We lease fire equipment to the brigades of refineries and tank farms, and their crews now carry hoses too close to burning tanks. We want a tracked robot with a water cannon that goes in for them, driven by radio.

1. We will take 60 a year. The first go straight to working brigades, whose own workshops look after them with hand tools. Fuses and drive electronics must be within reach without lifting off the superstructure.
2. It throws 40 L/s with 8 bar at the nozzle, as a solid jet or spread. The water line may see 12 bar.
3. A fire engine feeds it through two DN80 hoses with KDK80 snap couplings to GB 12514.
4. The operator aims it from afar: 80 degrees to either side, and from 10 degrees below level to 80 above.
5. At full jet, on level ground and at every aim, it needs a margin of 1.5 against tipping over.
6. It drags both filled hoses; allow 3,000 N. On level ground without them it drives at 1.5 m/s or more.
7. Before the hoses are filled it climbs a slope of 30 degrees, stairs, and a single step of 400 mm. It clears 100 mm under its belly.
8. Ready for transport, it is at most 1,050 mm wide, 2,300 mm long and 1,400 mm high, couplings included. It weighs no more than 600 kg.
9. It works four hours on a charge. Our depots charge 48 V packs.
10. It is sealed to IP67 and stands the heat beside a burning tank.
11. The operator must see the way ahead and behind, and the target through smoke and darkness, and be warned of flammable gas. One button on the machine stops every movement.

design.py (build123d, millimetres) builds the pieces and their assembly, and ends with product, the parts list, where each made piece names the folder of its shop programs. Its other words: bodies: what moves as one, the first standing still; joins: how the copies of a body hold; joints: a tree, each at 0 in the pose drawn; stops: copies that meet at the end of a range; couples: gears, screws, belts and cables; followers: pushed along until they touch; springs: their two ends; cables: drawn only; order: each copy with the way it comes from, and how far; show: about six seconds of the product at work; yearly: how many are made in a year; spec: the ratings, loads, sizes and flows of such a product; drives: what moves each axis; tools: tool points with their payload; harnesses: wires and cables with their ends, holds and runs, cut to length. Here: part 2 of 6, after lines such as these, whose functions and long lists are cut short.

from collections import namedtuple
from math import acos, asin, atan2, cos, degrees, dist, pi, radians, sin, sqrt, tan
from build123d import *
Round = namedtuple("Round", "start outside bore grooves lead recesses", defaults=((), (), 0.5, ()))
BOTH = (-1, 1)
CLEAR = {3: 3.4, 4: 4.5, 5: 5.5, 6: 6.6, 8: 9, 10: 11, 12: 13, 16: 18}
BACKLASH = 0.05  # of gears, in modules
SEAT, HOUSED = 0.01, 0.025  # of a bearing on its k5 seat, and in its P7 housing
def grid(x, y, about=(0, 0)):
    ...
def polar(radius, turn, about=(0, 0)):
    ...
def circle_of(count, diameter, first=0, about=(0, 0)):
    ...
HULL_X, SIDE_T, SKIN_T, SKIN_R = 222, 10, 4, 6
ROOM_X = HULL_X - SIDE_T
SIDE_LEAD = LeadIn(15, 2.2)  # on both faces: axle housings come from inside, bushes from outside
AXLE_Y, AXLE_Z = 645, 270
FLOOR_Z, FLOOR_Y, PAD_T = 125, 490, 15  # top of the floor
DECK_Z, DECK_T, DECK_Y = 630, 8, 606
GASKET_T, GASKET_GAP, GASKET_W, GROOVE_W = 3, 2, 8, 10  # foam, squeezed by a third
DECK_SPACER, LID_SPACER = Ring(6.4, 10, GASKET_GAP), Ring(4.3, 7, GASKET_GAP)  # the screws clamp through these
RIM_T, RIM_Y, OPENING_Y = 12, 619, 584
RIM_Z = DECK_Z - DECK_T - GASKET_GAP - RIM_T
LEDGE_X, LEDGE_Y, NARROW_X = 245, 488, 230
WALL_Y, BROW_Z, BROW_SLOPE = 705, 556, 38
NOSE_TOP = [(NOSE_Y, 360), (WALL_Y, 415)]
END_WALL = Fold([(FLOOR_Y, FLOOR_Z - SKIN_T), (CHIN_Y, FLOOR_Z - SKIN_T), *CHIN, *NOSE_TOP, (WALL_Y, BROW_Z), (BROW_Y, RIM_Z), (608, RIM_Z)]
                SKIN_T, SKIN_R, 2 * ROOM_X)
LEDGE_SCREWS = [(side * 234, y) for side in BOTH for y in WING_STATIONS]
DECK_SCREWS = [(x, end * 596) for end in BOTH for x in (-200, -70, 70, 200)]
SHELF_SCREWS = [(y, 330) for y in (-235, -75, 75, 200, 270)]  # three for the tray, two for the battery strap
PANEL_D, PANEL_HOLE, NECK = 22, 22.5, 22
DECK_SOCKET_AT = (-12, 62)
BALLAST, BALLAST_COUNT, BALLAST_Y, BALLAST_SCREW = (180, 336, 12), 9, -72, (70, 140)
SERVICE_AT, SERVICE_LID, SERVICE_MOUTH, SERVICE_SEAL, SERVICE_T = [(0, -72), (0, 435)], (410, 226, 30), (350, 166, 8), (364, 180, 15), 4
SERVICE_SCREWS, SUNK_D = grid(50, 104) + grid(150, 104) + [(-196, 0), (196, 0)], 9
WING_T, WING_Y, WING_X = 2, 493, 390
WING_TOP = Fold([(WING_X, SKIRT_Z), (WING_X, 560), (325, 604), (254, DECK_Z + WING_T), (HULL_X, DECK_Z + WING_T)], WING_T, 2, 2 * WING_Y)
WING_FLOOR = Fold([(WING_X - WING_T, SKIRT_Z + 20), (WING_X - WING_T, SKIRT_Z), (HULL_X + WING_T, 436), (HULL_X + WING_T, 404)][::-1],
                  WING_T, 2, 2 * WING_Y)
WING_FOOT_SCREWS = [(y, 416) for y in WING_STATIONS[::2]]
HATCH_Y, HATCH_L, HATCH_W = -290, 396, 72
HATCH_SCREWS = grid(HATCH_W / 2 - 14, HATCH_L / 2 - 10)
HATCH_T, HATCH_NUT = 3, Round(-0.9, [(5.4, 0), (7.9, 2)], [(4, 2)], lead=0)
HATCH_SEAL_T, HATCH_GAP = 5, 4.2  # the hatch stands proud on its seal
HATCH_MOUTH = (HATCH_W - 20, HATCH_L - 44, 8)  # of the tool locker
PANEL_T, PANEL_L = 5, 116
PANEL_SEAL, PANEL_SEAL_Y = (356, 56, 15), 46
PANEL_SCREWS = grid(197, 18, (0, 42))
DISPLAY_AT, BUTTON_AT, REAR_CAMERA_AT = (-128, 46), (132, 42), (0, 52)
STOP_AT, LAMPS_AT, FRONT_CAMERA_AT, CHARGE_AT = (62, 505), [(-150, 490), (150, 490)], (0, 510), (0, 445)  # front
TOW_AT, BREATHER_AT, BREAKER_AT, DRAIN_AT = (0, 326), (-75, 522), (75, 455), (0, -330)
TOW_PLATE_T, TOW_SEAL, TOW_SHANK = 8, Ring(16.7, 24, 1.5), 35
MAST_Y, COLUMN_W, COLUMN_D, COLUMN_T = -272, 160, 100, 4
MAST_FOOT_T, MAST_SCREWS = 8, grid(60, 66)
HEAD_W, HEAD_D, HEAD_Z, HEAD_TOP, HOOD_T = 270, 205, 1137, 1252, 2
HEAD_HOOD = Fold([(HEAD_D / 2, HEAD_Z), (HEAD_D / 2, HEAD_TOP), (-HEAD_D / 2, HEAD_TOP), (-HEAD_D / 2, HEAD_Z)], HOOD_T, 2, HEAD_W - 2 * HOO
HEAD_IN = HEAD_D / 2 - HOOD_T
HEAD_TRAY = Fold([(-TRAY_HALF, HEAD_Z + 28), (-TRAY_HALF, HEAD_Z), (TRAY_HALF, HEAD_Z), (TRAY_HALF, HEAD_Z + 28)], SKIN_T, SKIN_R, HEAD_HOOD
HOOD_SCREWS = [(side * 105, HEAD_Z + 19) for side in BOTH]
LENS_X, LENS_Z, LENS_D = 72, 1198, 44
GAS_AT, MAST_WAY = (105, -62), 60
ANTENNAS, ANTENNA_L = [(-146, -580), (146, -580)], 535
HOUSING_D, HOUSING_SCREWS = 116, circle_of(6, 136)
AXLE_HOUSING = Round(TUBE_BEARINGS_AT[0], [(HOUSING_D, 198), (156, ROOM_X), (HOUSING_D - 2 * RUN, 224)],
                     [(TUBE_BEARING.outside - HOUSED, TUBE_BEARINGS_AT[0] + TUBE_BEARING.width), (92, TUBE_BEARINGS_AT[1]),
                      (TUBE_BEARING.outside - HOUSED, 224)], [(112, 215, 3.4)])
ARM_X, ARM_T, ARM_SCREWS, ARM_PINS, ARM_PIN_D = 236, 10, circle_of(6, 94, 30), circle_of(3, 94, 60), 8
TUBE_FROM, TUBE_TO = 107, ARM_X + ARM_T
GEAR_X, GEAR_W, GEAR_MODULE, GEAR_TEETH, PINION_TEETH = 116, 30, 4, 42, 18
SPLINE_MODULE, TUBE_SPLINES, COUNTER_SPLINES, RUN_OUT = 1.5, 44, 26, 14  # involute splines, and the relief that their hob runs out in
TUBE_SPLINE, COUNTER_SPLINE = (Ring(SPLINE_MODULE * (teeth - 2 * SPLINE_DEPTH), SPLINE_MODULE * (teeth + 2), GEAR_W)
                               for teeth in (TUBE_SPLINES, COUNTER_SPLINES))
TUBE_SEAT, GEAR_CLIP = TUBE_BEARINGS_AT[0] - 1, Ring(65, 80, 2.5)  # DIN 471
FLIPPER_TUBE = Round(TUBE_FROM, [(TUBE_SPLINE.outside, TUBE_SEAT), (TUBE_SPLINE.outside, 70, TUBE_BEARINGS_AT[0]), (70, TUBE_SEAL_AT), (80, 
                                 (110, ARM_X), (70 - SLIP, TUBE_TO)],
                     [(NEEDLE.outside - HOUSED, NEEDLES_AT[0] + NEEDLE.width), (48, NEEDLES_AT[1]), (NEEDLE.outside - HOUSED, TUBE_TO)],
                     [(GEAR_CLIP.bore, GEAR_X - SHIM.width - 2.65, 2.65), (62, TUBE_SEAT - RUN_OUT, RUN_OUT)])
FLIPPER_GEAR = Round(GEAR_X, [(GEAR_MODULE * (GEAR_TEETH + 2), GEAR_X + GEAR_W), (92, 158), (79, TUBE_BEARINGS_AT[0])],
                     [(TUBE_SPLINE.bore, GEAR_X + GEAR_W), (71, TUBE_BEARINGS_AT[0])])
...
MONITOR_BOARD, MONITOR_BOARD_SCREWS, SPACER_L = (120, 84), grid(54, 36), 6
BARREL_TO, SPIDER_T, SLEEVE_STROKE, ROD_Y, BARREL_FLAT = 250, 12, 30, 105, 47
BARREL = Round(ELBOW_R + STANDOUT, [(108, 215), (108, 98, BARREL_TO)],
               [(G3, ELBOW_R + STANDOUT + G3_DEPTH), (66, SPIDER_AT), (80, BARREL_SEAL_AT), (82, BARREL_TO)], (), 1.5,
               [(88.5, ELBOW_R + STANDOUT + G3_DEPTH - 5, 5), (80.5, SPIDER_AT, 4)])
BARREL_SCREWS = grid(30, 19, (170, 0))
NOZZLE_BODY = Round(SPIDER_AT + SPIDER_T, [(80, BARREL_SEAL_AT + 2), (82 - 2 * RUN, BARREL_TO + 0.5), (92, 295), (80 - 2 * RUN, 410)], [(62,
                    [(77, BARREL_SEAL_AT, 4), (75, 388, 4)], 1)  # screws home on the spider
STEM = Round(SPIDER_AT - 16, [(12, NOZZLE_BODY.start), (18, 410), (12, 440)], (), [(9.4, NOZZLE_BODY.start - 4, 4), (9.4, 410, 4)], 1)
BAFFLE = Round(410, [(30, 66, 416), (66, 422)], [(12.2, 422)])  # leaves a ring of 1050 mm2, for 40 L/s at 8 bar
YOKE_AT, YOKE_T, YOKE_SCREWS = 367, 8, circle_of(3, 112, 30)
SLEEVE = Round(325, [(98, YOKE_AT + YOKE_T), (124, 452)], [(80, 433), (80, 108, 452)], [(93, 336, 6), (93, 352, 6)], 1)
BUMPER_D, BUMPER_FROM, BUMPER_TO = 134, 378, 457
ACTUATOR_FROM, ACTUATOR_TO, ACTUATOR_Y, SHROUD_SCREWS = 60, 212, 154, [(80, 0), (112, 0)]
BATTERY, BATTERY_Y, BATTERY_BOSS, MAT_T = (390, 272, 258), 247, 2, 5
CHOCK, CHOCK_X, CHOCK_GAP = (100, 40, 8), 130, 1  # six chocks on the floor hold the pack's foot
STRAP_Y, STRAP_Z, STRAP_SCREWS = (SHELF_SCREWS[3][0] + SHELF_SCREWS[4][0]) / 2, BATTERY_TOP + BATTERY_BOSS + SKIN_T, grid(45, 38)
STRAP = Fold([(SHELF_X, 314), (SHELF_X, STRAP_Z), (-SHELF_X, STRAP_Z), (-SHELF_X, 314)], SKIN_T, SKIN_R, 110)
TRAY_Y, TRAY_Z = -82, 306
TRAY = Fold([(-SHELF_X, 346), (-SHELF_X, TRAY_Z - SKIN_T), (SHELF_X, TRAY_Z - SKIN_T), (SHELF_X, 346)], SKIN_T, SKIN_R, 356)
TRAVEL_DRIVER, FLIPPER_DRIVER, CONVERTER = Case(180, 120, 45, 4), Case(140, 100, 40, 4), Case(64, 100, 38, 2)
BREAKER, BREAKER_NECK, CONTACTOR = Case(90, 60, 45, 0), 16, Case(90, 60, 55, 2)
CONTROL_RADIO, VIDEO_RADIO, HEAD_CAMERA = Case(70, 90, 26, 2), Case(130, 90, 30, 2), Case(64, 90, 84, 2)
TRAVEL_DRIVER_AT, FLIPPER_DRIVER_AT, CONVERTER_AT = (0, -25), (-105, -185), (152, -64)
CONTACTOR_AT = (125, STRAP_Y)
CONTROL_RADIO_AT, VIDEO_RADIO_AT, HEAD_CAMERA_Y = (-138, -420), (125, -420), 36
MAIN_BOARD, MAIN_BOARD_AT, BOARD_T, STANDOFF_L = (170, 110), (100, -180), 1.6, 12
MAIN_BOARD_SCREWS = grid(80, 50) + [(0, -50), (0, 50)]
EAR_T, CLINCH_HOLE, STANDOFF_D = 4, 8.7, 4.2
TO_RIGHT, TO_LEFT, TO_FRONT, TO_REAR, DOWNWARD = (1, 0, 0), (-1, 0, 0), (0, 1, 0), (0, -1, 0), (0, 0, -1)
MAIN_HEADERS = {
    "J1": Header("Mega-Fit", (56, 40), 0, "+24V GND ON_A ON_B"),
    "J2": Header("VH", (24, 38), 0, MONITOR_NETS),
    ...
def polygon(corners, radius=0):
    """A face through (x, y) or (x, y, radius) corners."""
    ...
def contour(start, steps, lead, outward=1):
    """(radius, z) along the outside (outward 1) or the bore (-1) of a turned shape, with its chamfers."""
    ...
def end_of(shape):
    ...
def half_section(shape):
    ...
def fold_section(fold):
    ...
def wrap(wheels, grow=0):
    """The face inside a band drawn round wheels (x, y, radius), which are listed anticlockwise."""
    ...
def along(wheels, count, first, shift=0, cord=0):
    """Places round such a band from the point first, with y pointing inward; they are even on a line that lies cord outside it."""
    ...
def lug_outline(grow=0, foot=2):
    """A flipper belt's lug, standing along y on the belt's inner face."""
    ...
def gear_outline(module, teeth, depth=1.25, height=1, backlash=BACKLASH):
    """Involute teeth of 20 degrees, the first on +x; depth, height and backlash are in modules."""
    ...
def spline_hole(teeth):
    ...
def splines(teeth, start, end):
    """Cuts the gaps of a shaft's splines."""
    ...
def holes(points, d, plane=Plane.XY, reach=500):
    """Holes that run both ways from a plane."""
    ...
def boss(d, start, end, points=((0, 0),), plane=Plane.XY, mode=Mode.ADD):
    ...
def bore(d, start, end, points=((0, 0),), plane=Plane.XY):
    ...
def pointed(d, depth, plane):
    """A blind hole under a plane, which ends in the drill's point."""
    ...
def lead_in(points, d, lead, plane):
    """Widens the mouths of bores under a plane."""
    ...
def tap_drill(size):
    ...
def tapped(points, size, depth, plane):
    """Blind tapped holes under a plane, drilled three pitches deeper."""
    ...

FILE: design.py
def block(x, y, z, radius=0, mode=Mode.ADD):
    """A box between limits, with rounded upright edges."""
    corners = [(x[0], y[0]), (x[1], y[0]), (x[1], y[1]), (x[0], y[1])]
    extrude(Pos(0, 0, z[0]) * polygon(corners, radius), z[1] - z[0], dir=(0, 0, 1), mode=mode)


def hexagon(flats, start, end, mode=Mode.ADD):
    extrude(Pos(0, 0, start) * polygon(circle_of(6, flats / cos(pi / 6))), end - start, dir=(0, 0, 1), mode=mode)


def keyseat(key, shaft_d, z):
    with BuildSketch(Plane((shaft_d / 2 - key.sunk, 0, z), (0, 0, 1), (1, 0, 0))) as seat:
        SlotOverall(key.length, key.width)
    extrude(seat.sketch, key.height, mode=Mode.SUBTRACT)


def keyway_to(key, shaft_d):
    return shaft_d / 2 + key.height - key.sunk + 0.3


def keyway(key, shaft_d):
    block((0, keyway_to(key, shaft_d)), (-key.width / 2, key.width / 2), (-500, 500), mode=Mode.SUBTRACT)


def ears(case, about=(0, 0)):
    """Where the screws of a case stand."""
    return list(dict.fromkeys(grid(case.length / 2 + 7, case.width / 2 - 12 if case.screws == 4 else 0, about)))


def deck_outline(length, corner=8):
    half = [(NARROW_X, -length, corner), (NARROW_X, -LEDGE_Y, 3), (LEDGE_X, -LEDGE_Y, 3), (LEDGE_X, LEDGE_Y, 3), (NARROW_X, LEDGE_Y, 3),
            (NARROW_X, length, corner)]
    return polygon(half + [(-x, -y, r) for x, y, r in half])


def seal_band(path, width):
    """A band round a rounded rectangle (length, width, radius)."""
    with BuildSketch() as band:
        for grow, mode in ((width, Mode.ADD), (-width, Mode.SUBTRACT)):
            RectangleRounded(path[0] + grow, path[1] + grow, path[2] + grow / 2, mode=mode)
    return band.sketch


def service_outline(grow=0):
    with BuildSketch() as outline:
        RectangleRounded(SERVICE_LID[0] + 2 * grow, SERVICE_LID[1] + 2 * grow, SERVICE_LID[2] + grow)
    return outline.sketch


def radial(turn, radius, z, along_side=0):
    """A plane that faces outward from the z axis."""
    return Plane(Rot(0, 0, turn) * Location(Plane((radius, along_side, z), (0, 1, 0), (1, 0, 0))))


# Faces that pieces are laid out on
REAR_FACE = Plane.XZ.offset(WALL_Y)
FRONT_FACE = Plane((0, WALL_Y, 0), (-1, 0, 0), (0, 1, 0))
REAR_INSIDE = FRONT_FACE.offset(SKIN_T - 2 * WALL_Y)
BROW = Plane(Pos(0, -WALL_Y, BROW_Z) * Rot(BROW_SLOPE, 0, 0))
FACET_LOW, FACET_HIGH = (Vector(x, 0, z) for x, z in WING_TOP.corners[2:4])
HATCH_FACE = Plane((FACET_LOW + FACET_HIGH) / 2 + Vector(0, HATCH_Y), FACET_LOW - FACET_HIGH, (FACET_LOW - FACET_HIGH).cross(Vector(0, 1)))
BLOCK_ENDS = [Plane((0, -WORM_Y, 0), (0, 0, 1), (side, 0, 0)) for side in BOTH]
GREASE_PORT = Plane((BLOCK_X, GREASE_Y, 0), (0, 0, 1), (1, 0, 0))
OVER_KEY = radial(0, MOTOR_SHAFT_D / 2 + MOTOR_KEY.height - MOTOR_KEY.sunk, 22)
INLET_BACK = radial(90, INLET_BODY.outside[2][0] / 2, 72)
HOOK_FACES = [radial(360 * (k + 0.5) / HOOK_HOLES, LOCK_RING.outside[0][0] / 2, -LOCK_T / 2) for k in range(HOOK_HOLES)]
GAUGE_FACE = radial(-90, PIPE_D / 2, GAUGE_AT)
WEEP_FACE, WEEP_ROOF = radial(180, SWIVEL_R, WEEP_Z), Plane((-WEEP_R, 0, SWIVEL_CAP.bore[1][1]), z_dir=DOWNWARD)
PEG_FACE = Plane((*polar(PEG_R, PEG_TURN), SWIVEL_FROM), z_dir=DOWNWARD)
COUNTER_ENDS = [Plane((0, 0, side * COUNTER_END), z_dir=(0, 0, side)) for side in BOTH]
BLOCK_BACK = Plane.XZ.offset(BLOCK_Y)
BARREL_BELLY = Plane((0, BARREL_FLAT, 0), (0, 0, 1), (0, 1, 0))
BOX_PORTS = [radial(turn, (BOX_H if turn % 180 else BOX_W) / 2, PORT_Z, at) for turn, at in BOX_GLANDS + [(90, -BEACON_X)]]
STALK_PORT = radial(90, BOX_H / 2, PORT_Z, -STALK_X)
TRACK_WHEELS = [(AXLE_Y, AXLE_Z, SPROCKET_R), (RETURN_Y, RETURN_Z, RETURN_R), (-RETURN_Y, RETURN_Z, RETURN_R), (-AXLE_Y, AXLE_Z, SPROCKET_R),
                (ROAD_Y[0], ROAD_Z, ROAD_R), (ROAD_Y[-1], ROAD_Z, ROAD_R), (*RAMP_AT, RETURN_R)]
FLIPPER_WHEELS = [(0, 0, DRIVE_R), (FLIPPER_L, 0, TIP_R)]
ARM_TIES = [(BOSS_AT + x, y) for x, y in BOSS_SCREWS] + ARM_POSTS
CHAIN_WHEELS = [(-AXLE_Y, AXLE_Z, CHAIN_PITCH * CHAIN_TEETH / 2 / pi), (MOTOR_Y, MOTOR_Z, CHAIN_PITCH * MOTOR_TEETH / 2 / pi)]
CHAIN_ROLLERS = along(CHAIN_WHEELS, CHAIN_LINKS, (-AXLE_Y, AXLE_Z + CHAIN_WHEELS[0][2]))
FRAME_PIVOTS = [(y, PIVOT_Z) for y in PIVOT_Y] + [(end * TENSION_Y, TENSION_Z) for end in BOTH]
ARM_ROLLER = (RETURN_Y - TENSION_Y, RETURN_Z - TENSION_Z)
AXLE_SEATS = [(end * AXLE_Y, AXLE_Z) for end in BOTH]
CUP_SEATS = [(end * COUNTER_Y, COUNTER_Z) for end in BOTH]
HOUSING_HOLES = [(y + b, z + a) for y, z in AXLE_SEATS for a, b in HOUSING_SCREWS]
CUP_TAPS = [(y + b, z + a) for y, z in CUP_SEATS for a, b in CUP_SCREWS]
MAST_TAPS = [(x, MAST_Y + y) for x, y in MAST_SCREWS]
SERVICE_TAPS = [(a + x, b + y) for a, b in SERVICE_AT for x, y in SERVICE_SCREWS]
REBATES = [Pos(centre) * service_outline(0.5) for centre in SERVICE_AT]
RADIO_TAPS = ears(CONTROL_RADIO, CONTROL_RADIO_AT) + ears(VIDEO_RADIO, VIDEO_RADIO_AT)
TRAY_TAPS = ears(TRAVEL_DRIVER, TRAVEL_DRIVER_AT) + ears(FLIPPER_DRIVER, FLIPPER_DRIVER_AT) + ears(CONVERTER, CONVERTER_AT)
BATTERY_TAPS = [(x, STRAP_Y - BATTERY_Y + y) for x, y in STRAP_SCREWS]
BRACKET_HOLES = BOX_SCREWS + [(x - BOX_X, PAN_Z - BOX_Z + z) for x, z in BRACKET_SCREWS]
STRAP_TAPS = ears(CONTACTOR, CONTACTOR_AT)
CAMERA_TAPS = [p for side in BOTH for p in ears(HEAD_CAMERA, (side * LENS_X, HEAD_CAMERA_Y))]
STANDOFFS = [(MAIN_BOARD_AT[0] + x, MAIN_BOARD_AT[1] + y) for x, y in MAIN_BOARD_SCREWS]


# ======== Hull

def side_blank():
    nose = [(*c, SKIN_R if c == NOSE_TOP[1] else SKIN_R + SKIN_T) for c in END_WALL.corners[1:-1]]
    with BuildPart() as side:
        extrude(polygon(nose + [(-y, z, r) for y, z, r in nose[::-1]]), SIDE_T)
        holes(AXLE_SEATS, HOUSING_D)
        holes(HOUSING_HOLES, CLEAR[8])
        holes(CUP_SEATS, CUP_D)
        holes(CUP_TAPS + WING_FOOT_SCREWS, 6)
        holes([(end * OUTRIGGER_Y + y, OUTRIGGER_Z + z) for end in BOTH for y, z in FOOT_SCREWS], CLEAR[10])
        holes(SHELF_SCREWS, CLEAR[6])
    return side.part


def make_hull_side():
    with BuildPart() as side:
        add(side_blank())
        for face in (Plane.XY.offset(SIDE_T), Plane.XY.rotated((0, 180, 0))):
            lead_in(AXLE_SEATS, HOUSING_D, SIDE_LEAD, face)
            lead_in(CUP_SEATS, CUP_D, SIDE_LEAD, face)
    return side.part


def make_hull_floor():
    with BuildPart() as floor:
        block((-ROOM_X, ROOM_X), (-FLOOR_Y, FLOOR_Y), (0, SKIN_T))
        holes([DRAIN_AT], PANEL_HOLE)
    return floor.part


def make_front_wall():
    with BuildPart() as wall:
        extrude(Plane.YZ * fold_section(END_WALL), ROOM_X, both=True)
        holes(LAMPS_AT + [FRONT_CAMERA_AT, CHARGE_AT, BREATHER_AT, BREAKER_AT], PANEL_HOLE, FRONT_FACE, 10)
        holes([TOW_AT], CLEAR[16], FRONT_FACE, 100)
    return wall.part


def make_rear_wall():
    with BuildPart() as wall:
        extrude(Plane.YZ.rotated((0, 0, 180)) * fold_section(END_WALL), ROOM_X, both=True)
        holes(BULKHEAD_SEATS, BULKHEAD_HOLE, REAR_FACE, 10)
        lead_in(BULKHEAD_SEATS, BULKHEAD_HOLE, BULKHEAD_LEAD, REAR_INSIDE)
        holes([STOP_AT], PANEL_HOLE, REAR_FACE, 10)
        holes([TOW_AT], CLEAR[16], REAR_FACE, 100)
        holes([DISPLAY_AT, BUTTON_AT, REAR_CAMERA_AT], PANEL_HOLE, BROW, 10)
        holes(PANEL_SCREWS, 4, BROW, 10)
    return wall.part


def make_hull_rim():
    with BuildPart() as rim:
        extrude(deck_outline(RIM_Y, 1.5), RIM_T)
        block((-ROOM_X - 2, ROOM_X + 2), (-OPENING_Y, OPENING_Y), (0, RIM_T), 6, Mode.SUBTRACT)
        holes(ANTENNAS, 34)
        holes(LEDGE_SCREWS + DECK_SCREWS, 6)
    return rim.part


def make_torque_lug():
    with BuildPart() as lug:
        extrude(wrap([(0, 0, LUG_R), (1 - LUG_FOOT / 2, 1 - LUG_REACH, 1), (LUG_FOOT / 2 - 1, 1 - LUG_REACH, 1)]), LUG_T)
        holes([(0, 0)], LUG_HOLE)
    return lug.part


def make_battery_chock():
    length, height, t = CHOCK
    with BuildPart() as chock:
        extrude(polygon([(-length / 2, 0), (length / 2, 0), (length / 2, height, 8), (-length / 2, height, 8)]), t)
    return chock.part


def make_motor_pad():
    with BuildPart() as pad:
        block((-56, 56), (PUSHER_Y - PAD_T - 7, 88), (0, PAD_T), 8)
        holes(MOTOR_SCREWS, 8)
    return pad.part


def make_ballast_pad():
    with BuildPart() as pad:
        block((-85, 85), (-20, 20), (0, PAD_T), 8)
        holes([(side * BALLAST_SCREW[0], 0) for side in BOTH], 10)
    return pad.part


def make_ballast_plate():
    width, length, t = BALLAST
    with BuildPart() as plate:
        block((-width / 2, width / 2), (-length / 2, length / 2), (0, t), 8)
        holes(grid(*BALLAST_SCREW), CLEAR[10])
    return plate.part


def make_pusher_block():
    with BuildPart() as lug:
        extrude(polygon([(-48, 0), (48, 0), (48, 2 * PUSHER_Z, 8), (-48, 2 * PUSHER_Z, 8)]), PAD_T)
        holes([(0, PUSHER_Z)], 10)
    return lug.part


def make_tow_plate():
    with BuildPart() as plate:
        block((-62, 62), (-22, 22), (0, TOW_PLATE_T), 8)
        holes([(0, 0)], CLEAR[16])
    return plate.part


def make_deck_gasket():
    with BuildPart() as gasket:
        extrude(deck_outline(DECK_Y), GASKET_T)
        block((-ROOM_X - 2, ROOM_X + 2), (-OPENING_Y, OPENING_Y), (0, GASKET_T), 6, Mode.SUBTRACT)
        holes(ANTENNAS, 34)
        holes(LEDGE_SCREWS + DECK_SCREWS, DECK_SPACER.outside)
    return gasket.part


def deck_blank():
    with BuildPart() as deck:
        with BuildSketch():
            add(deck_outline(DECK_Y))
            with Locations(*SERVICE_AT):
                RectangleRounded(*SERVICE_MOUTH, mode=Mode.SUBTRACT)
        extrude(amount=DECK_T)
        holes(LEDGE_SCREWS + DECK_SCREWS, CLEAR[6])
        holes([(0, PAN_Y)], RISER_HOLE)
        holes([(x, PAN_Y + y) for x, y in FLANGE_BOLTS], CLEAR[16])
        holes(ANTENNAS + [DECK_SOCKET_AT, (0, MAST_Y)], PANEL_HOLE)
    return deck.part


def make_deck():
    with BuildPart() as deck:
        add(deck_blank())
        for rebate in REBATES:
            extrude(Pos(0, 0, DECK_T) * rebate, -SERVICE_T, mode=Mode.SUBTRACT)
        holes(MAST_TAPS, 8)
        holes(RADIO_TAPS + SERVICE_TAPS, 4)
    return deck.part


def service_blank():
    with BuildPart() as lid:
        extrude(service_outline(), SERVICE_T)
    return lid.part


def make_service_lid():
    with BuildPart() as lid:
        add(service_blank())
        extrude(seal_band(SERVICE_SEAL, GROOVE_W), GASKET_GAP, mode=Mode.SUBTRACT)
        with Locations(Plane.XY.offset(SERVICE_T)), Locations(*SERVICE_SCREWS):
            CounterSinkHole(CLEAR[4] / 2, SUNK_D / 2, counter_sink_angle=90)
    return lid.part


def make_service_gasket():
    with BuildPart() as gasket:
        extrude(seal_band(SERVICE_SEAL, GASKET_W), GASKET_T)
    return gasket.part


def make_right_wing():
    with BuildPart() as wing:
        extrude(Plane.XZ * fold_section(WING_TOP), WING_Y, both=True)
        holes(LEDGE_SCREWS, 7, Plane.XY.offset(DECK_Z), 10)
        with BuildSketch(HATCH_FACE):
            RectangleRounded(*HATCH_MOUTH)
        extrude(amount=-WING_T, mode=Mode.SUBTRACT)
        holes(HATCH_SCREWS, HATCH_NUT.outside[0][0], HATCH_FACE, 10)
    return wing.part


def make_left_wing():
    with BuildPart() as wing:
        mirror(make_right_wing(), Plane.YZ)
    return wing.part


def make_wing_floor():
    with BuildPart() as floor:
        extrude(Plane.XZ * fold_section(WING_FLOOR), WING_Y, both=True)
        holes(WING_FOOT_SCREWS, 7, Plane.YZ)
    return floor.part


def make_wing_end():
    top = [(*c, WING_TOP.radius + WING_T) for c in WING_TOP.corners[1:4]]
    notch = [(NARROW_X + 1, DECK_Z + WING_T), (NARROW_X + 1, RIM_Z - 6), (HULL_X + 0.5, RIM_Z - 6)]
    with BuildPart() as end:
        extrude(polygon([WING_TOP.corners[0], *top, *notch, (HULL_X + 0.5, WING_FLOOR.corners[1][1] - 1)]), WING_T)
    return end.part


def make_wing_hatch():
    with BuildPart() as hatch:
        with BuildSketch():
            RectangleRounded(HATCH_W, HATCH_L, 5)
        extrude(amount=HATCH_T)
        holes(HATCH_SCREWS, CLEAR[4])
    return hatch.part


def make_hatch_seal():
    with BuildPart() as seal:
        with BuildSketch():
            RectangleRounded(HATCH_W - 2, HATCH_L - 2, 4)
            RectangleRounded(*HATCH_MOUTH, mode=Mode.SUBTRACT)
        extrude(amount=HATCH_SEAL_T)
        holes(HATCH_SCREWS, CLEAR[4])
    return seal.part


def panel_blank():
    with BuildPart() as panel:
        block((-HULL_X, HULL_X), (0, PANEL_L), (0, PANEL_T), 5)
        holes([DISPLAY_AT, BUTTON_AT, REAR_CAMERA_AT], PANEL_HOLE)
    return panel.part


def make_rear_panel():
    with BuildPart() as panel:
        add(panel_blank())
        extrude(Pos(0, PANEL_SEAL_Y) * seal_band(PANEL_SEAL, GROOVE_W), GASKET_GAP, mode=Mode.SUBTRACT)
        holes(PANEL_SCREWS, CLEAR[4])
    return panel.part


def make_panel_gasket():
    with BuildPart() as gasket:
        extrude(seal_band(PANEL_SEAL, GASKET_W), GASKET_T)
    return gasket.part


def make_battery_mat():
    with BuildPart() as mat:
        with BuildSketch():
            RectangleRounded(*BATTERY[:2], 10)
        extrude(amount=MAT_T)
    return mat.part


def make_tray():
    with BuildPart() as tray:
        extrude(Plane.XZ.offset(-TRAY_Y) * fold_section(TRAY), TRAY.width / 2, both=True)
        for side in BOTH:
            block((side * MOTOR_X - 32, side * MOTOR_X + 32), (-4, 86), (0, TRAY_Z), 12, Mode.SUBTRACT)  # the motors' leads come up here
        holes(SHELF_SCREWS[:3], CLINCH_HOLE, Plane.YZ)
        holes(TRAY_TAPS, 4)
        holes(STANDOFFS, STANDOFF_D)
    return tray.part


def make_battery_strap():
    with BuildPart() as strap:
        extrude(Plane.XZ.offset(-STRAP_Y) * fold_section(STRAP), STRAP.width / 2, both=True)
        holes(SHELF_SCREWS[3:], CLINCH_HOLE, Plane.YZ)
        holes([(x, STRAP_Y + y) for x, y in STRAP_SCREWS], CLEAR[8])
        holes(STRAP_TAPS, 4)
    return strap.part


# ======== Mast

def make_mast_foot():
    with BuildPart() as foot:
        with BuildSketch():
            RectangleRounded(COLUMN_W + 14, COLUMN_D + 56, 8)
        extrude(amount=MAST_FOOT_T)
        holes([(0, 0)], MAST_WAY)
        block((-4, 4), (0, COLUMN_D), (0, MAST_FOOT_T), mode=Mode.SUBTRACT)  # drains the column
        holes(MAST_SCREWS, CLEAR[8])
    return foot.part


def make_mast_column():
    with BuildPart() as column:
        with BuildSketch():
            RectangleRounded(COLUMN_W, COLUMN_D, 2 * COLUMN_T)
            RectangleRounded(COLUMN_W - 2 * COLUMN_T, COLUMN_D - 2 * COLUMN_T, COLUMN_T, mode=Mode.SUBTRACT)
        extrude(amount=HEAD_Z - DECK_Z - MAST_FOOT_T)
    return column.part


def make_head_tray():
    floor = Plane.XY.offset(HEAD_Z)
    with BuildPart() as tray:
        extrude(Plane.YZ * fold_section(HEAD_TRAY), HEAD_TRAY.width / 2, both=True)
        holes([(0, 0)], MAST_WAY, floor)
        holes([GAS_AT], PANEL_HOLE, floor)
        holes(CAMERA_TAPS, 4, floor)
        holes(HOOD_SCREWS, 4, Plane.XZ)
    return tray.part


def make_head_hood():
    with BuildPart() as hood:
        extrude(Plane.YZ * fold_section(HEAD_HOOD), HEAD_HOOD.width / 2, both=True)
        holes([(side * LENS_X, LENS_Z) for side in BOTH], LENS_D, Plane.XZ.offset(-HEAD_IN), 10)
        holes(HOOD_SCREWS, CLEAR[4], Plane.XZ)
    return hood.part


def make_head_end():
    outer = HEAD_HOOD.radius + HOOD_T
    with BuildPart() as end:
        extrude(polygon([(*c, r) for c, r in zip(HEAD_HOOD.corners, (0, outer, outer, 0))]), HOOD_T)
    return end.part


# ======== Axles and flipper drives

def make_axle_housing():
    with BuildPart() as housing:
        revolve(half_section(AXLE_HOUSING))
        holes(HOUSING_SCREWS, 8)
    return housing.part


def make_flipper_tube():
    with BuildPart() as tube:
        revolve(half_section(FLIPPER_TUBE))
        holes(ARM_SCREWS, 8)
        holes(ARM_PINS, ARM_PIN_D)
        splines(TUBE_SPLINES, TUBE_FROM, TUBE_SEAT - RUN_OUT)
    return tube.part


def make_flipper_gear():
    with BuildPart() as gear:
        extrude(Pos(0, 0, GEAR_X) * gear_outline(GEAR_MODULE, GEAR_TEETH), GEAR_W)
        holes([(0, 0)], 80)
        revolve(half_section(FLIPPER_GEAR._replace(outside=[(90, 92, GEAR_X + 1), *FLIPPER_GEAR.outside[1:]])))
        holes(GEAR_WINDOWS, GEAR_WINDOW_D)
        extrude(spline_hole(TUBE_SPLINES), end_of(FLIPPER_GEAR), dir=(0, 0, 1), mode=Mode.SUBTRACT)
    return gear.part

def make_flipper_pinion():
    with BuildPart() as pinion:
        extrude(Pos(0, 0, PINION_X) * gear_outline(GEAR_MODULE, PINION_TEETH), PINION_TO - PINION_X)
        boss(PINION.outside[0][0], PINION.start, PINION_X)
        chamfer(pinion.edges().sort_by(Axis.Z)[0], PINION.lead)
        extrude(spline_hole(COUNTER_SPLINES), PINION_TO, dir=(0, 0, 1), mode=Mode.SUBTRACT)
        revolve(Plane.XZ * polygon([(0, PINION.start), *contour(PINION.start, [(COUNTER_SPLINE.bore - 1, PINION_TO)], 1, -1), (0, PINION_TO)]),
                mode=Mode.SUBTRACT)  # lead-in
    return pinion.part


def make_countershaft():
    with BuildPart() as shaft:
        revolve(half_section(COUNTERSHAFT))
        keyseat(REDUCER_KEY, REDUCER_BORE, 0)
        for side, end in zip(BOTH, COUNTER_ENDS):
            splines(COUNTER_SPLINES, *sorted((side * PINION_X, side * PINION_TO)))
            bore(10, -10, 0, plane=end)
            pointed(tap_drill(10), GREASE_WAY, end)
            bore(GREASE_HOLE, 0, 20, [(0, side * GREASE_HOLE_AT)], Plane.YZ)
    return shaft.part


def make_counter_bush():
    with BuildPart() as bush:
        revolve(half_section(COUNTER_CUP))
        holes(CUP_SCREWS, CLEAR[6])
    return bush.part


def make_wheel_shaft():
    with BuildPart() as shaft:
        revolve(half_section(WHEEL_SHAFT))
        for key, z in SHAFT_KEYS:
            keyseat(key, 40, z)
        tapped([(0, 0)], 12, 26, Plane.XY.offset(end_of(WHEEL_SHAFT)))
    return shaft.part


def turned(shape):
    with BuildPart() as piece:
        revolve(half_section(shape))
    return piece.part


def make_shaft_collar():
    return turned(SHAFT_COLLAR)


def make_shaft_spacer():
    with BuildPart() as spacer:
        revolve(half_section(SHAFT_SPACER))
        keyway(STAR_KEY, 40)
    return spacer.part


def make_end_cap():
    return turned(END_CAP)


# ======== Flippers

def arm_outline():
    with BuildSketch() as outline:
        add(wrap(FLIPPER_WHEELS, -PLATE_INSET))
        add(wrap([(FLIPPER_L + shift, 0, CLEAR[10] / 2) for shift in (-TIP_IN, TIP_OUT)]), mode=Mode.SUBTRACT)
    return outline.sketch


def make_arm_plate():
    with BuildPart() as plate:
        with BuildSketch():
            add(arm_outline())
            with Locations((405, 0)):
                SlotOverall(70, 44, mode=Mode.SUBTRACT)
        extrude(amount=ARM_T)
        holes([(0, 0)], 70)
        holes(ARM_SCREWS, CLEAR[8])
        holes(ARM_PINS, ARM_PIN_D)
        holes(ARM_TIES, 6)
        holes([(DOG_AT, 0)], 12)
    return plate.part


def make_guide_plate():
    with BuildPart() as plate:
        extrude(arm_outline(), GUIDE_T)
        holes([(0, 0)], GUIDE_HOLE)
        holes(ARM_TIES, CLEAR[6])
    return plate.part


def make_guide_bush():
    return turned(GUIDE_BUSH)


def make_slide_plate():
    with BuildPart() as plate:
        with BuildSketch() as sketch:
            add(wrap(FLIPPER_WHEELS, -0.5))
            with Locations(((SLIDE_FROM + SLIDE_TO) / 2, 0)):
                Rectangle(SLIDE_TO - SLIDE_FROM, 2 * DRIVE_R, mode=Mode.INTERSECT)
            Circle(DRIVE_R + 3, mode=Mode.SUBTRACT)
            with Locations((FLIPPER_L - TIP_IN, 0)):
                Circle(TIP_R + 3, mode=Mode.SUBTRACT)
            fillet([v for v in sketch.vertices() if abs(v.Y) > 1], 4)
            with Locations((385, 0)):
                SlotOverall(120, 44, mode=Mode.SUBTRACT)
        extrude(amount=SLIDE_T)
        holes([(BOSS_AT, 0)], ARM_BOSS.outside[0][0] + 0.4)
        holes(ARM_POSTS, ARM_POST.outside[0][0] + 0.5)
    return plate.part


def make_arm_post():
    with BuildPart() as post:
        revolve(half_section(ARM_POST))
        holes([(0, 0)], CLEAR[6])
    return post.part


def make_arm_boss():
    with BuildPart() as spacer:
        revolve(half_section(ARM_BOSS))
        holes(BOSS_SCREWS, CLEAR[6])
    return spacer.part


def make_flipper_wheel():
    groove = Rot(0, 0, 90) * Pos(0, -DRIVE_R) * lug_outline(LUG_PLAY)
    recess = Pos(0, 0, FLIPPER_WHEEL.outside[0][1]) * ring(WHEEL_RECESS)
    with BuildPart() as wheel:
        revolve(half_section(FLIPPER_WHEEL))
        with BuildSketch(Plane.XY.offset(WHEEL_TO)):
            with PolarLocations(0, WHEEL_GROOVES, 180):
                add(groove)
        extrude(amount=-LANE, mode=Mode.SUBTRACT)
        add(recess, mode=Mode.SUBTRACT)
        holes(WHEEL_WINDOWS, WINDOW_D)
        keyway(WHEEL_KEY, 40)
    return wheel.part


def make_wheel_flange():
    with BuildPart() as flange:
        boss(2 * DRIVE_R - 0.6, 0, WHEEL_FLANGE_T)
        holes([(0, 0)], 40.3)
        holes(WHEEL_WINDOWS, WINDOW_D)
        keyway(WHEEL_KEY._replace(width=WHEEL_KEY.width + 0.4), 40.3)
    return flange.part


def make_tip_roller():
    return turned(TIP_ROLLER)


def make_tip_axle():
    with BuildPart() as axle:
        revolve(half_section(TIP_AXLE))
        tapped([(0, 0)], 10, 16, Plane.XY.offset(end_of(TIP_AXLE)))
        tapped([(0, 0)], 10, 16, Plane.YX.offset(-TIP_AXLE.start))
    return axle.part


def make_tip_spacer():
    return turned(TIP_SPACER)


# ======== Main tracks

def sprocket_blank():
    pocket = polygon([(SPROCKET_R - 23, -9, 4), (SPROCKET_R + 3, -18), (SPROCKET_R + 3, 18), (SPROCKET_R - 23, 9, 4)])
    with BuildPart() as star:
        with BuildSketch():
            Circle(SPROCKET_R)
            with PolarLocations(0, POCKETS):
                add(pocket, mode=Mode.SUBTRACT)
        extrude(amount=STAR_T)
        holes(RIM_SCREWS, CLEAR[10])
        holes([(0, 0)], 40)
    return star.part


def make_sprocket_star():
    with BuildPart() as star:
        add(sprocket_blank())
        keyway(STAR_KEY, 40)
    return star.part


def make_sprocket_rim():
    with BuildPart() as rim:
        revolve(half_section(SPROCKET_RIM))
        holes(RIM_WINDOWS, RIM_WINDOW_D)
        holes(RIM_SCREWS, CLEAR[10])
        holes(RIM_TAPS, 10)
        keyway(STAR_KEY, 40)
    return rim.part


def make_frame_plate():
    top, tail = RAIL_Z + RAIL_T, JACK_Y + FRAME_GAP / 2 + 10
    ear = [(50, top), (20, TENSION_Z + 18, 14), (-20, TENSION_Z + 18, 14), (-50, top)]
    ears_of_arms = [(end * TENSION_Y + y, *rest) for end in (1, -1) for y, *rest in ear]
    nose = [(JACK_Y + 8, FRAME_Z, 20), (*polar(27, -95, RAMP_AT), 17), (*polar(27, -5, RAMP_AT), 17), (tail + 8, JACK_Z, 20)]
    with BuildPart() as plate:
        with BuildSketch():
            add(polygon([(-tail, FRAME_Z), *nose, (FRAME_Y, JACK_Z, 4), (FRAME_Y, top), *ears_of_arms, (-FRAME_Y, top), (-FRAME_Y, JACK_Z, 4),
                         (-tail, JACK_Z)], 8))
            with Locations((-400, 243), (-65, 243), (12, 256), (400, 243)):
                Circle(26, mode=Mode.SUBTRACT)  # mud falls out here
        extrude(amount=FRAME_T)
        holes(FRAME_PIVOTS, 16)
        holes([(y, PIVOT_Z + STOP_R) for y in PIVOT_Y], STOP_D)
        holes([RAMP_AT], 22)
    return plate.part


def make_frame_rail():
    with BuildPart() as rail:
        block((-FRAME_GAP / 2, FRAME_GAP / 2), (10 - FRAME_Y, FRAME_Y - 10), (0, RAIL_T))
        holes([(0, y) for y in SPRING_Y], 10)
    return rail.part


def make_jack_seat():
    with BuildPart() as seat:
        block((-FRAME_GAP / 2, FRAME_GAP / 2), (-FRAME_GAP / 2, FRAME_GAP / 2), (0, RAIL_T))
        holes([(0, 0)], CLEAR[10])
    return seat.part


def make_outrigger():
    width, height, wall = OUTRIGGER
    with BuildPart() as tube:
        with BuildSketch():
            RectangleRounded(width, height, 2 * wall)
            RectangleRounded(width - 2 * wall, height - 2 * wall, wall, mode=Mode.SUBTRACT)
        extrude(amount=OUTRIGGER_L)
    return tube.part


def make_outrigger_foot():
    with BuildPart() as foot:
        with BuildSketch():
            RectangleRounded(170, 110, 12)
        extrude(amount=FOOT_T)
        holes([(0, 0)], 44)  # vents the tube
        holes(FOOT_SCREWS, 10)
    return foot.part


def make_cover_post():
    with BuildPart() as post:
        revolve(half_section(COVER_POST))
        tapped([(0, 0)], 6, 12, Plane.XY.offset(COVER_X))
    return post.part


def swing_outline():
    hub = (-SWING_REACH, -SWING_DROP)
    with BuildSketch() as sketch:
        add(wrap([(0, 0, 20), (*hub, 32)]))
        add(wrap([(0, 0, 20), (*STOP_HOLE, 21)]))
        add(wrap([(*hub, 32), (-30, -SHELF_DROP - 6, 6), (-SPRING_LEVER - 22, -SHELF_DROP - 6, 6)]))
        for notch in ((-47, -SHELF_DROP), (-20, 10)):
            fillet(sketch.vertices().sort_by_distance(notch)[0], 8)
    return sketch.sketch


def make_swing_arm():
    hub, seat_hole = [(-SWING_REACH, -SWING_DROP)], turned(SEAT_HOLE)
    with BuildPart() as arm:
        extrude(swing_outline(), SWING_T / 2, both=True)
        holes([(0, 0)], 22)
        holes([STOP_HOLE], STOP_HOLE_D)
        holes([SWING_WINDOW] + hub, 41)
        bore(ROLLER_BEARING.outside - HOUSED, -HALF_BEARING, SWING_T, hub)
        chamfer([e for e in arm.edges().group_by(Axis.Z)[-1] if e.is_closed and round(2 * e.radius) in (22, 47)], 0.5)
        bore(BORE_CLIP.outside, HALF_BEARING, HALF_BEARING + BORE_GROOVE, hub)
        add(Plane.XZ.offset(SHELF_DROP) * Pos(-SPRING_LEVER, 0) * seat_hole, mode=Mode.SUBTRACT)
    return arm.part


def make_swing_bush():
    return turned(SWING_BUSH)


def make_pivot_pin():
    return turned(PIVOT_PIN)


def make_spring_seat():
    return turned(SPRING_SEAT)


def pipe(d, wall, length):
    with BuildPart() as tube:
        boss(d, 0, length)
        bore(d - 2 * wall, 0, length)
    return tube.part


def make_road_spring():
    return pipe(SPRING_D, SPRING_WIRE, SPRING_L)


def make_road_wheel():
    return turned(ROAD_WHEEL)


def make_road_tyre():
    with BuildPart() as tyre:
        revolve(Plane.XZ * polygon([(ROAD_R - TYRE_T, TYRE_FROM), (ROAD_R, TYRE_FROM, 3), (ROAD_R, TYRE_TO, 3), (ROAD_R - TYRE_T, TYRE_TO)]))
    return tyre.part


def make_road_axle():
    with BuildPart() as axle:
        revolve(half_section(ROAD_AXLE))
        with Locations(*[(side * 17, 0, ROAD_AXLE.start) for side in BOTH]):
            Box(10, 30, 10, mode=Mode.SUBTRACT)  # flats for a 24 mm spanner
    return axle.part


def tension_blank():
    pivot, shelf = (0, 0, TENSION_R), (JACK_Y - TENSION_Y + 16, 6 - TENSION_R, 6)
    with BuildPart() as arm:
        extrude(wrap([(-TAIL_L, 0, TAIL_R), pivot, shelf, (*ARM_ROLLER, 18), pivot]), TENSION_T)
        holes([(0, 0), ARM_ROLLER], 22)
    return arm.part


def make_tension_arm():
    seat_hole = turned(SEAT_HOLE)
    with BuildPart() as arm:
        add(tension_blank())
        add(Plane.XZ.offset(TENSION_R) * Pos(JACK_Y - TENSION_Y, TENSION_T / 2) * Rot(180, 0, 0) * seat_hole, mode=Mode.SUBTRACT)
    return arm.part


def make_tension_spring():
    return ring(TENSION_SPRING)


def make_jack_cup():
    with BuildPart() as cup:
        revolve(half_section(JACK_CUP))
        tapped([(0, 0)], 10, JACK_THREAD + 1, Plane.YX.offset(-JACK_CUP.start))
    return cup.part


def make_return_roller():
    return turned(RETURN_ROLLER)


def make_return_pin():
    return turned(RETURN_PIN)


def make_side_cover():
    with BuildPart() as cover:
        with BuildSketch():
            add(polygon(COVER_OUTLINE))
            for a, b in zip(COVER_SLOT, COVER_SLOT[1:]):
                add(wrap([(*a, 6), (*b, 6)]), mode=Mode.SUBTRACT)
        extrude(amount=COVER_T)
        holes(COVER_POSTS, CLEAR[6])
    return cover.part


# ======== Water way

def make_nipple():
    return turned(NIPPLE)


def make_bulkhead_nipple():
    return turned(BULKHEAD_NIPPLE)


def make_inlet_pipe():
    return pipe(PIPE_D, PIPE_T, INLET_PIPE_L)


def make_lock_ring():
    with BuildPart() as lock:
        revolve(half_section(LOCK_RING))
        for face in HOOK_FACES:
            pointed(HOOK_D, HOOK_DEPTH, face)  # for a pin spanner
    return lock.part


def make_main_pipe():
    with BuildPart() as tube:
        add(pipe(PIPE_D, PIPE_T, MAIN_PIPE_L))
        holes([(0, 0)], GAUGE_HOLE, GAUGE_FACE, 10)
    return tube.part


def make_gauge_boss():
    with BuildPart() as socket:
        revolve(half_section(GAUGE_BOSS))
        holes([(0, 0)], 10)
    return socket.part


def make_riser_pipe():
    return pipe(PIPE_D, PIPE_T, RISER_L)


def make_inlet_wedge():
    with BuildPart() as wedge:
        boss(PIPE_D, -WEDGE_L, WEDGE_L)
        holes([(0, 0)], PIPE_D - 2 * PIPE_T)
        for end in BOTH:
            split(bisect_by=Plane(Pos(0, 0, end * WEDGE_L / 2) * Rot(end * INLET_DIP / 2, 0, 0)), keep=Keep.BOTTOM if end > 0 else Keep.TOP)
    return wedge.part


def make_inlet_body():
    with BuildPart() as body:
        revolve(half_section(INLET_BODY))
        tapped([(0, 0)], 8, 15, INLET_BACK)
    return body.part


def make_riser_flange():
    with BuildPart() as flange:
        revolve(half_section(RISER_FLANGE))
        holes(FLANGE_BOLTS, 16)
    return flange.part


def make_flange_gasket():
    return ring(JOINT_RING)


def make_riser_seal():
    return ring(RISER_SEAL)


# ======== Monitor

def make_pedestal_flange():
    with BuildPart() as flange:
        revolve(half_section(PEDESTAL_FLANGE))
        holes(FLANGE_BOLTS, CLEAR[16])
    return flange.part


def make_pedestal_tube():
    with BuildPart() as tube:
        add(pipe(PIPE_D, PEDESTAL_T, PEDESTAL_L))
        for turn in SPRINKLER_TURNS:
            holes([(0, 0)], 10, radial(turn, PIPE_D / 2, SPRINKLER_Z), 10)
    return tube.part


def make_leg_pipe():
    return pipe(WATER_D, WATER_T, LEG_L)


def make_swivel_spigot():
    with BuildPart() as spigot:
        revolve(half_section(SPIGOT))
        keyseat(SWIVEL_KEY, 80, 0)
    return spigot.part


def make_stop_collar():
    past = OVERRUN + degrees(asin(PEG_D / 2 / PEG_R))
    flanks_at = (PAN_SWING + past, 180 - (HIGHEST - LOWEST) / 2 - past)
    with BuildPart() as collar:
        with BuildSketch() as sketch:
            Circle(STOP_COLLAR.outside / 2)
            for side in BOTH:
                add(polygon([(0, 0), *[polar(STOP_LUG_R, side * turn) for turn in flanks_at[::side]]]))
            fillet([v for v in sketch.vertices() if abs(v.Y) > 1], 2)
        extrude(amount=STOP_COLLAR.width)
        holes([(0, 0)], STOP_COLLAR.bore)
    return collar.part


def swivel_outline():
    return polygon([(-BLOCK_X, -BLOCK_Y, 3), (BLOCK_X, -BLOCK_Y, 3), (BLOCK_X, SWIVEL_R, 26), (-BLOCK_X, SWIVEL_R, SWIVEL_R)])


def make_swivel_housing():
    with BuildPart() as housing:
        extrude(Pos(0, 0, SWIVEL_FROM) * swivel_outline(), SWIVEL_TO - SWIVEL_FROM)
        bore(CHAMBER_D, -10, SWIVEL_TO)
        bore(SWIVEL_BEARING.outside - HOUSED, -SWIVEL_SEAT, -10)
        holes([(0, 0)], SHOULDER_D)
        holes([(0, 0)], WORM_WAY, BLOCK_ENDS[0])
        with BuildSketch(), Locations((0, -MESH_WINDOW_Y)):
            SlotOverall(*MESH_WINDOW[:2])
        extrude(amount=MESH_WINDOW[2] / 2, both=True, mode=Mode.SUBTRACT)
        tapped(CAP_SCREWS, 6, 13, Plane.XY.offset(SWIVEL_TO))
        tapped(BRACKET_SCREWS, 6, 13, BLOCK_BACK)
        tapped([(0, 0)], 8, PEG_THREAD, PEG_FACE)
        bore(10, -10, 0, plane=GREASE_PORT)
        bore(tap_drill(10), -45, 0, plane=GREASE_PORT)
        for end in BLOCK_ENDS:
            bore(WORM_BEARING.outside, BLOCK_X - WORM_SEAT_L, BLOCK_X, plane=end)
            tapped(WORM_SCREWS, 5, 9, end.offset(BLOCK_X))
    return housing.part


def make_swivel_cap():
    with BuildPart() as cap:
        revolve(half_section(SWIVEL_CAP))
        holes(CAP_SCREWS, CLEAR[6])
        pointed(WEEP_D + 1, WEEP_RISE, WEEP_ROOF)
        bore(WEEP_D, WEEP_R - SWIVEL_R, 1, plane=WEEP_FACE)
    return cap.part


def worm_wheel_gap(z):
    """The section at height z of the gap on +x: what the worm's thread sweeps out as both turn, with backlash and a full round root."""
    pitch_r, rise, taper = WORM_WHEEL_D / 2, WORM_LEAD / 2 / pi, tan(radians(WORM_FLANK))
    foot = WORM_LEAD - WORM_TIP_W + BACKLASH * WORM_MODULE

    def touch(r, side):
        """Where the thread's flank, r from the worm's axis, bears on the wheel."""
        reach = sqrt(r ** 2 - z ** 2)
        on_thread = side * (foot / 2 - (r - WORM_ROOT / 2) * taper) + rise * asin(z / r)
        in_mesh = (reach - WORM_D / 2) / (side * taper * reach / r + rise * z / r ** 2)
        return Vector(WORM_Y - reach, in_mesh).rotate(Axis.Z, degrees((on_thread - in_mesh) / pitch_r))

    crest, mouth = WORM_CREST / 2, dist((WORM_Y, 0), (WORM_RIM_D / 2, z))
    flanks = [[touch(r, side) for r in (crest, (crest + mouth) / 2, mouth)] for side in BOTH]
    feet, tops = ([flank[k] for flank in flanks] for k in (0, -1))
    root = (feet[0] + feet[1]).normalized() * (WORM_Y - sqrt((crest + TIP_CLEARANCE) ** 2 - z ** 2))
    with BuildSketch(Plane.XY.offset(z)) as section:
        with BuildLine():
            for flank in flanks:
                ThreePointArc(*flank)
            ThreePointArc(feet[0], root, feet[1])
            Line(*tops)
        make_face()
    return section.sketch


def make_worm_wheel():
    gap = loft([worm_wheel_gap(end_of(WORM_WHEEL) * k / 4) for k in range(-4, 5)])
    with BuildPart() as wheel:
        revolve(half_section(WORM_WHEEL))
        Torus(WORM_Y, THROAT_R, mode=Mode.SUBTRACT)
        with PolarLocations(0, WORM_TEETH, 180 / WORM_TEETH):
            add(gap, mode=Mode.SUBTRACT)
        keyway(SWIVEL_KEY, 80)
    return wheel.part


def make_worm():
    root, over = WORM_ROOT / 2, WORM_D / 2 + WORM_MODULE + 0.5
    flare = WORM_TIP_W / 2 + (over - root) * tan(radians(WORM_FLANK))
    gap = Plane.XZ * polygon([(root, -WORM_TIP_W / 2), (over, -flare), (over, flare), (root, WORM_TIP_W / 2)])
    turn = sweep(gap, Helix(WORM_LEAD, WORM_LEAD, root), is_frenet=True)
    with BuildPart() as worm:
        revolve(Rot(0, 0, 90) * half_section(WORM))
        for k in range(-4, 4):
            add(Pos(0, 0, k * WORM_LEAD) * turn, mode=Mode.SUBTRACT, clean=False)
        with Locations(*[(side * (WORM_FLATS / 2 + 2), 0, end * WORM_END) for side in BOTH for end in BOTH]):
            Box(4, 12, 2 * FLAT_L, mode=Mode.SUBTRACT)
    return worm.part


def make_worm_cover():
    with BuildPart() as cover:
        with BuildSketch():
            RectangleRounded(*WORM_FLANGE, 5)
        extrude(amount=WORM_FLANGE_T)
        holes([(0, 0)], WORM_SEAL.outside)
        holes(WORM_SCREWS, CLEAR[5])
    return cover.part


def make_hand_knob():
    with BuildPart() as knob:
        revolve(half_section(KNOB))
        bore(5, 0, 20, [(0, KNOB_SCREW_AT)], Plane.YZ)
    return knob.part


def make_box_bracket():
    foot, left, right = PAN_Z - BOX_Z, -BOX_X - 45, BOX_W / 2
    with BuildPart() as bracket:
        extrude(polygon([(left, foot - 34), (right, foot - 34), (right, BOX_H / 2), (-BOX_W / 2, BOX_H / 2),
                         (-BOX_W / 2, -BOX_H / 2), (left, -BOX_H / 2)], 8), BRACKET_T)
        holes(BRACKET_HOLES, CLEAR[6])
    return bracket.part


def box_outline(inset=0, radius=8):
    with BuildSketch() as sketch:
        RectangleRounded(BOX_W - 2 * inset, BOX_H - 2 * inset, radius)
    return sketch.sketch


def make_monitor_box():
    with BuildPart() as box:
        extrude(box_outline(), BOX_D)
        extrude(Pos(0, 0, BOX_FLOOR) * box_outline(BOX_WALL, BOX_CORNER), BOX_D, mode=Mode.SUBTRACT)
        tapped(BOX_SCREWS, 4, 9, Plane.XY.offset(BOX_D))
        tapped(BOX_SCREWS, 6, 13, -Plane.XY)
        tapped(MONITOR_BOARD_SCREWS, 3, SPACER_L, Plane.XY.offset(BOX_FLOOR))
        for port in BOX_PORTS:
            holes([(0, 0)], 16, port, 10)
        holes([(0, 0)], STALK_HOLE, STALK_PORT, 10)
        lead_in([(0, 0)], STALK_HOLE, STALK_LEAD, STALK_PORT)
    return box.part

def make_box_gasket():
    with BuildPart() as gasket:
        extrude(box_outline() - box_outline(BOX_WALL, BOX_CORNER), GASKET_T)
        holes(BOX_SCREWS, LID_SPACER.outside)
    return gasket.part


def make_box_lid():
    with BuildPart() as lid:
        extrude(box_outline(), LID_T)
        holes(BOX_SCREWS, CLEAR[4])
    return lid.part


def make_stalk():
    return turned(STALK)


def board(size, screws, pegs=()):
    with BuildPart() as laminate:
        with BuildSketch():
            Rectangle(*size)
        extrude(amount=BOARD_T)
        holes(screws, 3.2)
        if pegs:
            holes(pegs, 3)
    return laminate.part


def make_monitor_board():
    return board(MONITOR_BOARD, MONITOR_BOARD_SCREWS)


def make_main_board():
    x, y = MAIN_HEADERS["J1"].at
    return board(MAIN_BOARD, MAIN_BOARD_SCREWS, [(x - 8, y - 3), (x + 8, y - 3)])  # the pegs of the Mega-Fit header


# ======== Nozzle

def make_barrel():
    with BuildPart() as barrel:
        revolve(half_section(BARREL))
        split(bisect_by=BARREL_BELLY, keep=Keep.BOTTOM)
        tapped(BARREL_SCREWS, 6, 10, BARREL_BELLY)
    return barrel.part


def make_nozzle_body():
    return turned(NOZZLE_BODY)


def make_spider():
    with BuildPart() as spider:
        with BuildSketch() as sketch:
            Circle(38.8)
            Circle(32, mode=Mode.SUBTRACT)
            Circle(13)
            with PolarLocations(22, 3):
                Rectangle(24, 8)
            fillet([v for v in sketch.vertices() if Vector(v).length < 33], 2)
        extrude(amount=SPIDER_T)
        holes([(0, 0)], 12.2)
    return spider.part


def make_stem():
    return turned(STEM)


def make_baffle():
    return turned(BAFFLE)


def make_pattern_sleeve():
    with BuildPart() as sleeve:
        revolve(half_section(SLEEVE))
        tapped([(y, x) for x, y in YOKE_SCREWS], 5, 10, Plane.YX.offset(-YOKE_AT - YOKE_T))
    return sleeve.part


def make_bumper():
    seat, lip, outer = SLEEVE.outside[1][0] / 2, SLEEVE.bore[1][1] / 2 + 1, BUMPER_D / 2
    with BuildPart() as bumper:
        revolve(Plane.XZ * polygon([(seat, BUMPER_FROM), (outer, BUMPER_FROM), (outer, BUMPER_TO, 8), (lip, BUMPER_TO), (lip, end_of(SLEEVE)),
                                    (seat, end_of(SLEEVE))]))
    return bumper.part


def make_yoke():
    with BuildPart() as yoke:
        with BuildSketch():
            Circle(SLEEVE.outside[1][0] / 2 + 2)
            add(wrap([(0, 50, 22), (0, ROD_Y, 13)]))
        extrude(amount=YOKE_T)
        holes([(0, 0)], SLEEVE.outside[0][0] + 1)
        holes(YOKE_SCREWS, CLEAR[5])
        holes([(0, ROD_Y)], CLEAR[8])
    return yoke.part


def make_shroud():
    def hood(inset):
        corners = [(30, 34 + inset), (ACTUATOR_Y + 3 - inset, 4 + inset), (ACTUATOR_Y + 3 - inset, 216 - inset), (100, 236 - inset), (30, 236 - inset)]
        with BuildPart() as solid:
            extrude(Plane.YZ * polygon([(*c, r) for c, r in zip(corners, (0, 45 - inset, 22 - inset, 40 - inset, 0))]), 46 - inset, both=True)
            fillet([e for e in solid.edges() if abs(e.center().X) > 40 and e.center().Y > 31], 18 - inset)
        return solid.part

    outer, inner = hood(0), hood(3)
    with BuildPart() as shroud:
        add(outer)
        add(inner, mode=Mode.SUBTRACT)
        split(bisect_by=BARREL_BELLY.offset(1), keep=Keep.TOP)
        extrude(Pos(0, 0, 200) * wrap([(0, 0, 16), (0, ROD_Y, 16)]), 50, dir=(0, 0, 1), mode=Mode.SUBTRACT)
        bore(30, 70, ACTUATOR_Y, [(ACTUATOR_FROM - 19, 0)], BARREL_BELLY)  # the actuator's plug
        holes(SHROUD_SCREWS, CLEAR[5], BARREL_BELLY)
    return shroud.part


# ======== Standard parts

def ring(size):
    return pipe(size.outside, (size.outside - size.bore) / 2, size.width)


def bearing_inner(size):
    return turned(Round(0, [(size.bore + 0.32 * (size.outside - size.bore), size.width)], [(size.bore, size.width)], lead=0.4))


def bearing_outer(size):
    return turned(Round(0, [(size.outside, size.width)], [(size.bore + 0.32 * (size.outside - size.bore) + 0.1, size.width)], lead=0.4))


def bearing_cone(size):
    """The inner ring of a tapered roller bearing with its rollers, wide end first."""
    return turned(Round(0, [(size.bore + 9, 2), (size.bore + 19, size.bore + 10, size.width)], [(size.bore, size.width)], lead=0.4))


def bearing_cup(size):
    return turned(Round(0, [(size.outside, size.width)], [(size.bore + 20.05, size.bore + 10.05, size.width)], lead=0.4))


def cap_screw(d, length):
    head, socket = {3: (5.5, 2.5), 4: (7, 3), 5: (8.5, 4), 6: (10, 5), 8: (13, 6), 10: (16, 8), 12: (18, 10)}[d]
    with BuildPart() as screw:
        revolve(half_section(Round(-length, [(d, 0), (head, d)], lead=d / 12)))
        hexagon(socket, 0.45 * d, d, Mode.SUBTRACT)
    return screw.part


def button_screw(d, length):
    head, socket = {4: (7.6, 2.5), 5: (9.5, 3), 6: (10.5, 4), 8: (14, 5), 10: (17.5, 6)}[d]
    with BuildPart() as screw:
        revolve(half_section(Round(-length, [(d - 1, d, 0.5 - length), (d, 0), (head, 0.9 * head, 0.22 * d), (0.9 * head, 0.8 * d, 0.55 * d)])))
        hexagon(socket, 0.15 * d, d, Mode.SUBTRACT)
    return screw.part
